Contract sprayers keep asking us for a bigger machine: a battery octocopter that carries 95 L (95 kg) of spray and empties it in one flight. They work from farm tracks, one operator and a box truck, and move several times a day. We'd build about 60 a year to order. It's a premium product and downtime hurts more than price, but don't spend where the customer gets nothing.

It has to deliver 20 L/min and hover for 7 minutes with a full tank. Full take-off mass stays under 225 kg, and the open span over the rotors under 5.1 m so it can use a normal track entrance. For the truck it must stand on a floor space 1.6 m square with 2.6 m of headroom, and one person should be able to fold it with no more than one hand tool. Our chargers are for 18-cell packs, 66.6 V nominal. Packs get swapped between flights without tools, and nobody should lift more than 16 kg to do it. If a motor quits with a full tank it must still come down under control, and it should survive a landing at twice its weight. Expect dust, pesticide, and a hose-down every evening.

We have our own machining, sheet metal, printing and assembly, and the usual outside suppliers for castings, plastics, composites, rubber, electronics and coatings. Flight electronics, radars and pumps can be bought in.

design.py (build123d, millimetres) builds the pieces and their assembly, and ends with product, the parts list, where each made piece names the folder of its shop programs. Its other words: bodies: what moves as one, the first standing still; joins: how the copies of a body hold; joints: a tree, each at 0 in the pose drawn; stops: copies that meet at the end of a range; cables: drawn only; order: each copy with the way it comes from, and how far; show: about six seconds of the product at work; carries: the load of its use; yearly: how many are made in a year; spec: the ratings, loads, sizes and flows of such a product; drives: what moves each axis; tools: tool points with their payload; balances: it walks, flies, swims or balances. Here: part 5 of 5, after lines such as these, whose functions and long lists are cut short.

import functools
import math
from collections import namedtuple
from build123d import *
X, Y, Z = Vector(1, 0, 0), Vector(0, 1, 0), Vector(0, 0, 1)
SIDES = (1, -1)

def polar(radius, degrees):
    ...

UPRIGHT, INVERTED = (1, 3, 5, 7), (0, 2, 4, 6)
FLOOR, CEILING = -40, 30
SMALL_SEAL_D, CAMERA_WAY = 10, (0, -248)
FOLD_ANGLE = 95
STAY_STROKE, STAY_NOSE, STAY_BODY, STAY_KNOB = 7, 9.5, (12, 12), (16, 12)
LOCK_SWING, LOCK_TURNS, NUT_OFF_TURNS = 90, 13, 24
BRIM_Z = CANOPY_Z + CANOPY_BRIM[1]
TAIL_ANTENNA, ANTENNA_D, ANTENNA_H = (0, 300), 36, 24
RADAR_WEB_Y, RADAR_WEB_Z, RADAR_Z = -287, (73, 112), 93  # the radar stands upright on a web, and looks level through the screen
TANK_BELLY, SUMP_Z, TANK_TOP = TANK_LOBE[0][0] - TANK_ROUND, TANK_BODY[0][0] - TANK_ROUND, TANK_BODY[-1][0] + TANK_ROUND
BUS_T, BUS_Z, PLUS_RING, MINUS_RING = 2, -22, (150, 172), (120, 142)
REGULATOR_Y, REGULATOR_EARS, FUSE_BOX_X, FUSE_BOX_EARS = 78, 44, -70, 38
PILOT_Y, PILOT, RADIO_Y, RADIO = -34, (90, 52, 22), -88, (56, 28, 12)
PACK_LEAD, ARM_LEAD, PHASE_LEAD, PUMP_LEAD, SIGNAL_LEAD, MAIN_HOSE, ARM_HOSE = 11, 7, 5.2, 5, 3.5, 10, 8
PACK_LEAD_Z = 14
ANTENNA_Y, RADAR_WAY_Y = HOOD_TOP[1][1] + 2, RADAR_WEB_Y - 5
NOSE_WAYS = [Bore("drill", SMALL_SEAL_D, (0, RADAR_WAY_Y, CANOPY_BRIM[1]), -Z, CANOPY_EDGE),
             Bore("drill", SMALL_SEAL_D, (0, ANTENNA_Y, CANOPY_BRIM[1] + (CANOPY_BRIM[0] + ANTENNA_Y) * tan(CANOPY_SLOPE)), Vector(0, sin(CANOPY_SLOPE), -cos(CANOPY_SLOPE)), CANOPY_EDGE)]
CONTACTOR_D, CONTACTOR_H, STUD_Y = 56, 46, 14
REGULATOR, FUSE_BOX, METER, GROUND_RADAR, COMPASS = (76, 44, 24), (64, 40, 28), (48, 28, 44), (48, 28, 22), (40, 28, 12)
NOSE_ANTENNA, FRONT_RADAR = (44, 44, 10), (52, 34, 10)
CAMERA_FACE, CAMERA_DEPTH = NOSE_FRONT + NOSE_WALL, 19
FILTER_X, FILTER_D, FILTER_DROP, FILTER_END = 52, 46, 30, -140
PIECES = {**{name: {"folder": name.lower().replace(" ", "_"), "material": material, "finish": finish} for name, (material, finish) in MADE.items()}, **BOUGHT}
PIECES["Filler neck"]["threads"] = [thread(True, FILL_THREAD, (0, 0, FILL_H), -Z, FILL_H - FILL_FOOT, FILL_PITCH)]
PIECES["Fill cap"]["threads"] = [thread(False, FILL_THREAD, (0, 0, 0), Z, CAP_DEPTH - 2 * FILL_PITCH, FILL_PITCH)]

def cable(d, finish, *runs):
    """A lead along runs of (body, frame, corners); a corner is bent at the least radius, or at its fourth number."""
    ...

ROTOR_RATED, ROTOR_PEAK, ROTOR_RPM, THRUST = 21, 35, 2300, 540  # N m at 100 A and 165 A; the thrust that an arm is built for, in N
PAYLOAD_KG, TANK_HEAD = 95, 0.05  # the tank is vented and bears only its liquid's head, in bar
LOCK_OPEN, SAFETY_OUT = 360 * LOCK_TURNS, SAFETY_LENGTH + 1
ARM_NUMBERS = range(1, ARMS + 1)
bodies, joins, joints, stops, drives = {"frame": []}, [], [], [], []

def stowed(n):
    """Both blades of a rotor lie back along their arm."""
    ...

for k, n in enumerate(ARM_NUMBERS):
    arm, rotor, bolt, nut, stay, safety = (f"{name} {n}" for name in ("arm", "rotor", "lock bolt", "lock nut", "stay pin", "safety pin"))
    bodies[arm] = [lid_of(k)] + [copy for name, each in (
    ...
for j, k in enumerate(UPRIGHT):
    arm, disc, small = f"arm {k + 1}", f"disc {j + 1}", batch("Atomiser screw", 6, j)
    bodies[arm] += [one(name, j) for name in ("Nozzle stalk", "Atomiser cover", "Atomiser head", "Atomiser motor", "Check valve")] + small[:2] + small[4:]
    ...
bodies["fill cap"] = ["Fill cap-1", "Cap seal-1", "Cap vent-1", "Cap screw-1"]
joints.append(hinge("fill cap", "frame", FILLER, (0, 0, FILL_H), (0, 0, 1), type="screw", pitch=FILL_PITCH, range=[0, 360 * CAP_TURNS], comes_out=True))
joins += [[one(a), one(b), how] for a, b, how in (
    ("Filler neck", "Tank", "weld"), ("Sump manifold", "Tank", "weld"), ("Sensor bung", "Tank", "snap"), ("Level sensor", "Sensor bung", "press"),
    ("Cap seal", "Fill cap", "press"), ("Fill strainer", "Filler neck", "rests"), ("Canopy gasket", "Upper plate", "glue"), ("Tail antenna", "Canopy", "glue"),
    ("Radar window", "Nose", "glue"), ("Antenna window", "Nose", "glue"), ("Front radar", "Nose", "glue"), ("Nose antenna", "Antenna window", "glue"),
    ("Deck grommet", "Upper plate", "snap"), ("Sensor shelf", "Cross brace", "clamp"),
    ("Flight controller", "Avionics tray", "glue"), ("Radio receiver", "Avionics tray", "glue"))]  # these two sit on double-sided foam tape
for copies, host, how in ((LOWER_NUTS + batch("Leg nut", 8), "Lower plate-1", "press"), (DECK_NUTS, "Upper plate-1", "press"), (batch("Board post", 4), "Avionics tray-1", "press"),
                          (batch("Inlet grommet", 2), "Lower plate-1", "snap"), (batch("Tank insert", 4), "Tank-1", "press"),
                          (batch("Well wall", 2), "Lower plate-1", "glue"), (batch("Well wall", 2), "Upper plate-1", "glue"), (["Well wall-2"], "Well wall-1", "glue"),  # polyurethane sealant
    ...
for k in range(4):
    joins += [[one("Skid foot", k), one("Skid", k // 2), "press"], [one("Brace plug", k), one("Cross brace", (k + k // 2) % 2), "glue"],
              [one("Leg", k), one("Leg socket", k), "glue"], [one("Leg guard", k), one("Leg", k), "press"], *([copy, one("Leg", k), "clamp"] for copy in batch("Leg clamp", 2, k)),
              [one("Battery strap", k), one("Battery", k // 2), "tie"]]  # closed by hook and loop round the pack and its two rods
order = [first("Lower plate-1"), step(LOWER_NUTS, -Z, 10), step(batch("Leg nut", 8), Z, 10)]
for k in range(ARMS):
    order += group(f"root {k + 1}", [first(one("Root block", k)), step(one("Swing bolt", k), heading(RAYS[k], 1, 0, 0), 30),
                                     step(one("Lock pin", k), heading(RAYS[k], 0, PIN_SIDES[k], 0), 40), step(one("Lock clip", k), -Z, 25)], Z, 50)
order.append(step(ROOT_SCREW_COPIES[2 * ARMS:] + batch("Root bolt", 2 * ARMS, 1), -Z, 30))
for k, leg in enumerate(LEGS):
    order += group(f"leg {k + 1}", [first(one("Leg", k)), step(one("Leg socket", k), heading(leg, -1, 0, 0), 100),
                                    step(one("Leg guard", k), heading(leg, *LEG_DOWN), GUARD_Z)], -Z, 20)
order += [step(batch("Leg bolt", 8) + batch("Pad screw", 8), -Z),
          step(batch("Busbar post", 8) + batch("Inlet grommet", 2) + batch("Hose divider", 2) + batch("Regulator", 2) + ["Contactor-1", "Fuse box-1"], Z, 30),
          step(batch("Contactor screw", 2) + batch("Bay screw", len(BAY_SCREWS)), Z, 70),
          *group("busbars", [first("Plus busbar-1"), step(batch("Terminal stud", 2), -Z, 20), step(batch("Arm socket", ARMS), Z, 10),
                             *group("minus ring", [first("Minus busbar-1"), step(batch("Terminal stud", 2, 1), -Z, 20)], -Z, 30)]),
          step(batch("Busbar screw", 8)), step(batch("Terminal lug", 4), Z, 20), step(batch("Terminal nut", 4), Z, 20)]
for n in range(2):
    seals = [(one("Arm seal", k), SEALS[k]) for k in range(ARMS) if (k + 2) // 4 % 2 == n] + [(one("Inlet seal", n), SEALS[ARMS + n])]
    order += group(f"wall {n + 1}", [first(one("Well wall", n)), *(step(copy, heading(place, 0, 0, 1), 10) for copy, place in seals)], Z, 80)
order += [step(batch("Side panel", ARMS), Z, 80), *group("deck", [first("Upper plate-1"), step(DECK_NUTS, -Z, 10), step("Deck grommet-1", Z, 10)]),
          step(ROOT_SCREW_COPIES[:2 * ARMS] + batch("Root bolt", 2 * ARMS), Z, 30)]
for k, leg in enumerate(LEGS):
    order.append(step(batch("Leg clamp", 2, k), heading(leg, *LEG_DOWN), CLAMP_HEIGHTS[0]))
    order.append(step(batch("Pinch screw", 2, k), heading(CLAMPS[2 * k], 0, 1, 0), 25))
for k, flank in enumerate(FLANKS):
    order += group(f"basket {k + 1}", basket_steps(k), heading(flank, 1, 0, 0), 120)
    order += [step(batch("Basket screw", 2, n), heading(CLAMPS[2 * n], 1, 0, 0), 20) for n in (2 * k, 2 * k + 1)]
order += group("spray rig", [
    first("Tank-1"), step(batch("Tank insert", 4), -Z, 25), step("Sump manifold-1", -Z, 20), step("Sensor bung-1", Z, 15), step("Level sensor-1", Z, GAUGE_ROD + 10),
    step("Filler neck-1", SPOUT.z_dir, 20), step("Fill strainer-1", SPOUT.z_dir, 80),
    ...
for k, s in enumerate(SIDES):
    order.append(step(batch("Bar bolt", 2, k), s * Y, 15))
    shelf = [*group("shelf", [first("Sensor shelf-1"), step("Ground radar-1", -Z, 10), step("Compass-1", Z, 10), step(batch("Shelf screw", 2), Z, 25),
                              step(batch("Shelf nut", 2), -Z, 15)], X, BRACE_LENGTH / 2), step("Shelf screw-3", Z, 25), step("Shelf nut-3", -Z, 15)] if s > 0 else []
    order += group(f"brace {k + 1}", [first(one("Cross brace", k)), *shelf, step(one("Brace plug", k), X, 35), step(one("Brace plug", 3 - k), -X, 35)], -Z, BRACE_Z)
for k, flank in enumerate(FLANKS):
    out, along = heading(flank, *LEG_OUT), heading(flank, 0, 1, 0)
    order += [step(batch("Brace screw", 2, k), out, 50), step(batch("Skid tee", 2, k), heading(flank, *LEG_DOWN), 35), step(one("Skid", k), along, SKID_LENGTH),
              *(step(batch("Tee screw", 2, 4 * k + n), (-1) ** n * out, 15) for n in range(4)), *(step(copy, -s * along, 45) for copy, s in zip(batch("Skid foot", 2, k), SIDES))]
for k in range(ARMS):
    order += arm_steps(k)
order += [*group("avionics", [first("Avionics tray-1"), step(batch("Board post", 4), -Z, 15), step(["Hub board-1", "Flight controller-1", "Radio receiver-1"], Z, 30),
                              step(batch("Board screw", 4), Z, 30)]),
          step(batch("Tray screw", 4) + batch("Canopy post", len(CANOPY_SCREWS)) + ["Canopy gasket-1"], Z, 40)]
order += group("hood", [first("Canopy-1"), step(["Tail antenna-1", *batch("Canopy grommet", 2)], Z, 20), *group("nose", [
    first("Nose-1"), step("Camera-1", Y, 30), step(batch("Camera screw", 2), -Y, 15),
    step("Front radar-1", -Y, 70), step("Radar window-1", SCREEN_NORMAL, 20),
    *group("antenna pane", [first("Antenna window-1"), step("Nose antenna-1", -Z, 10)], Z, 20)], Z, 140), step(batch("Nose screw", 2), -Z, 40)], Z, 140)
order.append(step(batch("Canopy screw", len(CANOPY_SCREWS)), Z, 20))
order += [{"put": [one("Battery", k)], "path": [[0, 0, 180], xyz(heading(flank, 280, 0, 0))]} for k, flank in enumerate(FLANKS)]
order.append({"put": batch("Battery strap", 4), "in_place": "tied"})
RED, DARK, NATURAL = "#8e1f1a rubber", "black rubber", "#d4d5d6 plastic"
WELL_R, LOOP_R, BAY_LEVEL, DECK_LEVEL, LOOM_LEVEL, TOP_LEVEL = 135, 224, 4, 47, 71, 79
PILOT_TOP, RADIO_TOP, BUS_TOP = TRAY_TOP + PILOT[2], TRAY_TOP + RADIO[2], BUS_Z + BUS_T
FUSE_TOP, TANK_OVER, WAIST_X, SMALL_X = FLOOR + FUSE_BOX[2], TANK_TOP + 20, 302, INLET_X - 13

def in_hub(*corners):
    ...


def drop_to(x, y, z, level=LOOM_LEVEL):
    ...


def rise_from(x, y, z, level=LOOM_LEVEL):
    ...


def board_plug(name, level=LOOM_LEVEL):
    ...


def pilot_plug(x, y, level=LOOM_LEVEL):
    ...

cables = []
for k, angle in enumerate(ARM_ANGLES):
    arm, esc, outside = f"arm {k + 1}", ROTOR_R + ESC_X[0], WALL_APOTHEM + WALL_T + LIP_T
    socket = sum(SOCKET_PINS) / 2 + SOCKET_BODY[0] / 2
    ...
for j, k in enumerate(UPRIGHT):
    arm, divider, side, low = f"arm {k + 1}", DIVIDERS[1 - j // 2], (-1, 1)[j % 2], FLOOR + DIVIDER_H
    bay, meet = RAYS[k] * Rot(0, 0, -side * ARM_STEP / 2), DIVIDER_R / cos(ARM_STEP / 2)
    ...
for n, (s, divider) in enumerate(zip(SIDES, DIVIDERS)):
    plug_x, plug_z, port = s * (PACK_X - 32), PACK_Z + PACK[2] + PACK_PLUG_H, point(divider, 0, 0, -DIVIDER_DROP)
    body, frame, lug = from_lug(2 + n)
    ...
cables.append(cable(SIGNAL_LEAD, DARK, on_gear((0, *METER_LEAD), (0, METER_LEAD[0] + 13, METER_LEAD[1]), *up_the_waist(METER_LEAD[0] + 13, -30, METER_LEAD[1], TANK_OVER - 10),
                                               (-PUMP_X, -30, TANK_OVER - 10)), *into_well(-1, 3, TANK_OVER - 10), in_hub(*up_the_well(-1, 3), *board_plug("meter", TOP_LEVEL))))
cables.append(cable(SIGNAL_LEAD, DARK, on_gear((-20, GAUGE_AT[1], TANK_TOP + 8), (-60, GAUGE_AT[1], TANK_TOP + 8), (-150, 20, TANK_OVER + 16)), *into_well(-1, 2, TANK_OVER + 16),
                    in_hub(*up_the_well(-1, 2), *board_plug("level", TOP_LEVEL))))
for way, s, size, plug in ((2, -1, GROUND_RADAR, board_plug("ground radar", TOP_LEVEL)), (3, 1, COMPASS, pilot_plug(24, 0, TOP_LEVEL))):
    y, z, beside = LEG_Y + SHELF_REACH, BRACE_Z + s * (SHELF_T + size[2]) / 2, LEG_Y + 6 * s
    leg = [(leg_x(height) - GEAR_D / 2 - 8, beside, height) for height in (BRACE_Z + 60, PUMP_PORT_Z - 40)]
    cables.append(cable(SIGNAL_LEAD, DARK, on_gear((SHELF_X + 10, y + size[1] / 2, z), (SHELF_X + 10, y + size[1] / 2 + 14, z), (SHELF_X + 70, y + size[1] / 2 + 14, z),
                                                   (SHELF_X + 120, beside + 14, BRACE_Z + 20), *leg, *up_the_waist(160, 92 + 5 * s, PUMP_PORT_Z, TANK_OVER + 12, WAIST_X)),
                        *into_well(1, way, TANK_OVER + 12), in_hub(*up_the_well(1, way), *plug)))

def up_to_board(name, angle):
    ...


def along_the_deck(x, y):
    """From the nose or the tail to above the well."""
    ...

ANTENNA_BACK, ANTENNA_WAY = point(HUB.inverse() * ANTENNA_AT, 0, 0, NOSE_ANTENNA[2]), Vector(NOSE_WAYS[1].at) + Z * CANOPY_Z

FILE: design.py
cables.append(cable(PUMP_LEAD, RED, in_hub((-2, STUD_Y + 3.5, PACK_LEAD_Z), (-20, 28, PACK_LEAD_Z), *drop_to(FUSE_BOX_X + 12, 28, FUSE_TOP, PACK_LEAD_Z))))
cables.append(cable(PUMP_LEAD, DARK, in_hub(*rise_from(-sum(MINUS_RING) / 2, 0, BUS_TOP + 3, BAY_LEVEL + 2), *drop_to(FUSE_BOX_X - 14, -20, FUSE_TOP, BAY_LEVEL + 2))))
cables += [cable(SIGNAL_LEAD, finish, in_hub(*corners)) for finish, corners in (
    (RED, [(-4, -STUD_Y, PACK_LEAD_Z), *drop_to(FUSE_BOX_X + 12, -6, FUSE_TOP, PACK_LEAD_Z)]),
    *((finish, [(FUSE_BOX_X + dx, s * FUSE_BOX[0] / 2, FUSE_TOP - 10), (FUSE_BOX_X + dx, s * (REGULATOR_Y - dx), FUSE_TOP - 10), (-REGULATOR[0] / 2, s * (REGULATOR_Y - dx), FUSE_TOP - 10)])
      for s in SIDES for dx, finish in ((5, RED), (-5, DARK))),
    *((RED, [*rise_from(-25, s * REGULATOR_Y, FLOOR + REGULATOR[2], BAY_LEVEL), *up_to_board(name, angle)]) for s, name, angle in ((1, "supply A", 125), (-1, "supply B", 258))),
    (DARK, [(*polar(CONTACTOR_D / 2, 347), BAY_LEVEL), *up_to_board("contactor", 347)]),
    (DARK, [*rise_from(FUSE_BOX_X, 26, FUSE_TOP, BAY_LEVEL), *up_to_board("fuse box", 140)]),
    (DARK, [*rise_from(FUSE_BOX_X, -26, FUSE_TOP, BAY_LEVEL), *rise_from(*polar(WELL_R, 212), BAY_LEVEL, TOP_LEVEL + 4), *pilot_plug(-26, -12, TOP_LEVEL + 4)]),
    *((DARK, [*board_plug(name)[::-1], *pilot_plug(x, 0)]) for name, x in (("pilot A", -24), ("pilot B", -12))),
    (DARK, [*board_plug("radio", TOP_LEVEL)[::-1], *drop_to(10, RADIO_Y, RADIO_TOP, TOP_LEVEL)]),
    (DARK, [*rise_from(0, RADIO_Y + 6, RADIO_TOP), *pilot_plug(0, -12)]),
    (DARK, [*drop_to(*TAIL_ANTENNA, DECK_LEVEL - 2, BRIM_Z - 5), *along_the_deck(-24, TAIL_ANTENNA[1]), *pilot_plug(0, 10, TOP_LEVEL + 4)]),
    (DARK, [(0, CAMERA_FACE + CAMERA_DEPTH, 0), *rise_from(*CAMERA_WAY, 0, DECK_LEVEL), *along_the_deck(-20, CAMERA_WAY[1]), *drop_to(-10, RADIO_Y, RADIO_TOP, TOP_LEVEL + 4)]),
    (DARK, [*drop_to(0, RADAR_WAY_Y, DECK_LEVEL - 3, RADAR_Z - FRONT_RADAR[1] / 2), *along_the_deck(18, RADAR_WAY_Y), *pilot_plug(12, -8, TOP_LEVEL + 4)]),
    (DARK, [tuple(ANTENNA_BACK), tuple(ANTENNA_BACK - Z * 14), tuple(ANTENNA_WAY - NOSE_WAYS[1].along * 10), tuple(ANTENNA_WAY + NOSE_WAYS[1].along * 16),
            (0, -WELL_R, TOP_LEVEL), *pilot_plug(-12, -8, TOP_LEVEL)]))]


def everywhere(name, value):
    return {f"{name} {n}": value for n in ARM_NUMBERS}


SPRAYING = {**everywhere("rotor", 6 * 360), **{f"disc {j + 1}": 12 * 360 for j in range(len(UPRIGHT))}}
STOWED = {name: angle for n in ARM_NUMBERS for name, angle in stowed(n).items()}
product = {
    "name": "Eight-rotor crop sprayer",
    "yearly": 60,
    "pieces": PIECES,
    "bodies": bodies,
    "joins": joins,
    "joints": joints,
    "stops": stops,
    "drives": drives,
    "tools": [{"on": "Tank-1", "at": [0, 0, TANK_BELLY], "payload_kg": PAYLOAD_KG}],
    "balances": True,
    "carries": [{"on": ["Tank-1"], "newtons": round(9.81 * PAYLOAD_KG)}],
    "cables": cables,
    "order": order,
    "show": [{"move": SPRAYING, "seconds": 3.3, "steady": True}, {"move": {**STOWED, **everywhere("safety pin", SAFETY_OUT)}, "seconds": 0.6},
             {"move": everywhere("lock nut", LOCK_OPEN), "seconds": 0.4}, {"move": {**everywhere("lock bolt", LOCK_SWING), **everywhere("stay pin", STAY_STROKE)}, "seconds": 0.3},
             {"move": everywhere("arm", FOLD_ANGLE), "seconds": 1.4}, {"move": {**everywhere("stay pin", 0), **everywhere("safety pin", 0)}, "seconds": 0.3}],
    "spec": {
        "grams": 93000,
        "volts": 66.6,
        "loads": [{"on": "Rotor hub-2", "newtons": THRUST, "way": [0, 0, 1]}, {"in": "Tank-1", "bar": TANK_HEAD}],
        "flows": [{"of": "water", "bar": TANK_HEAD, "in": [0, 0, SUMP_Z + 2], "out": [FILTER_X, FILTER_END + 2, SUMP_Z - FILTER_DROP], "bore": 8}]},
}
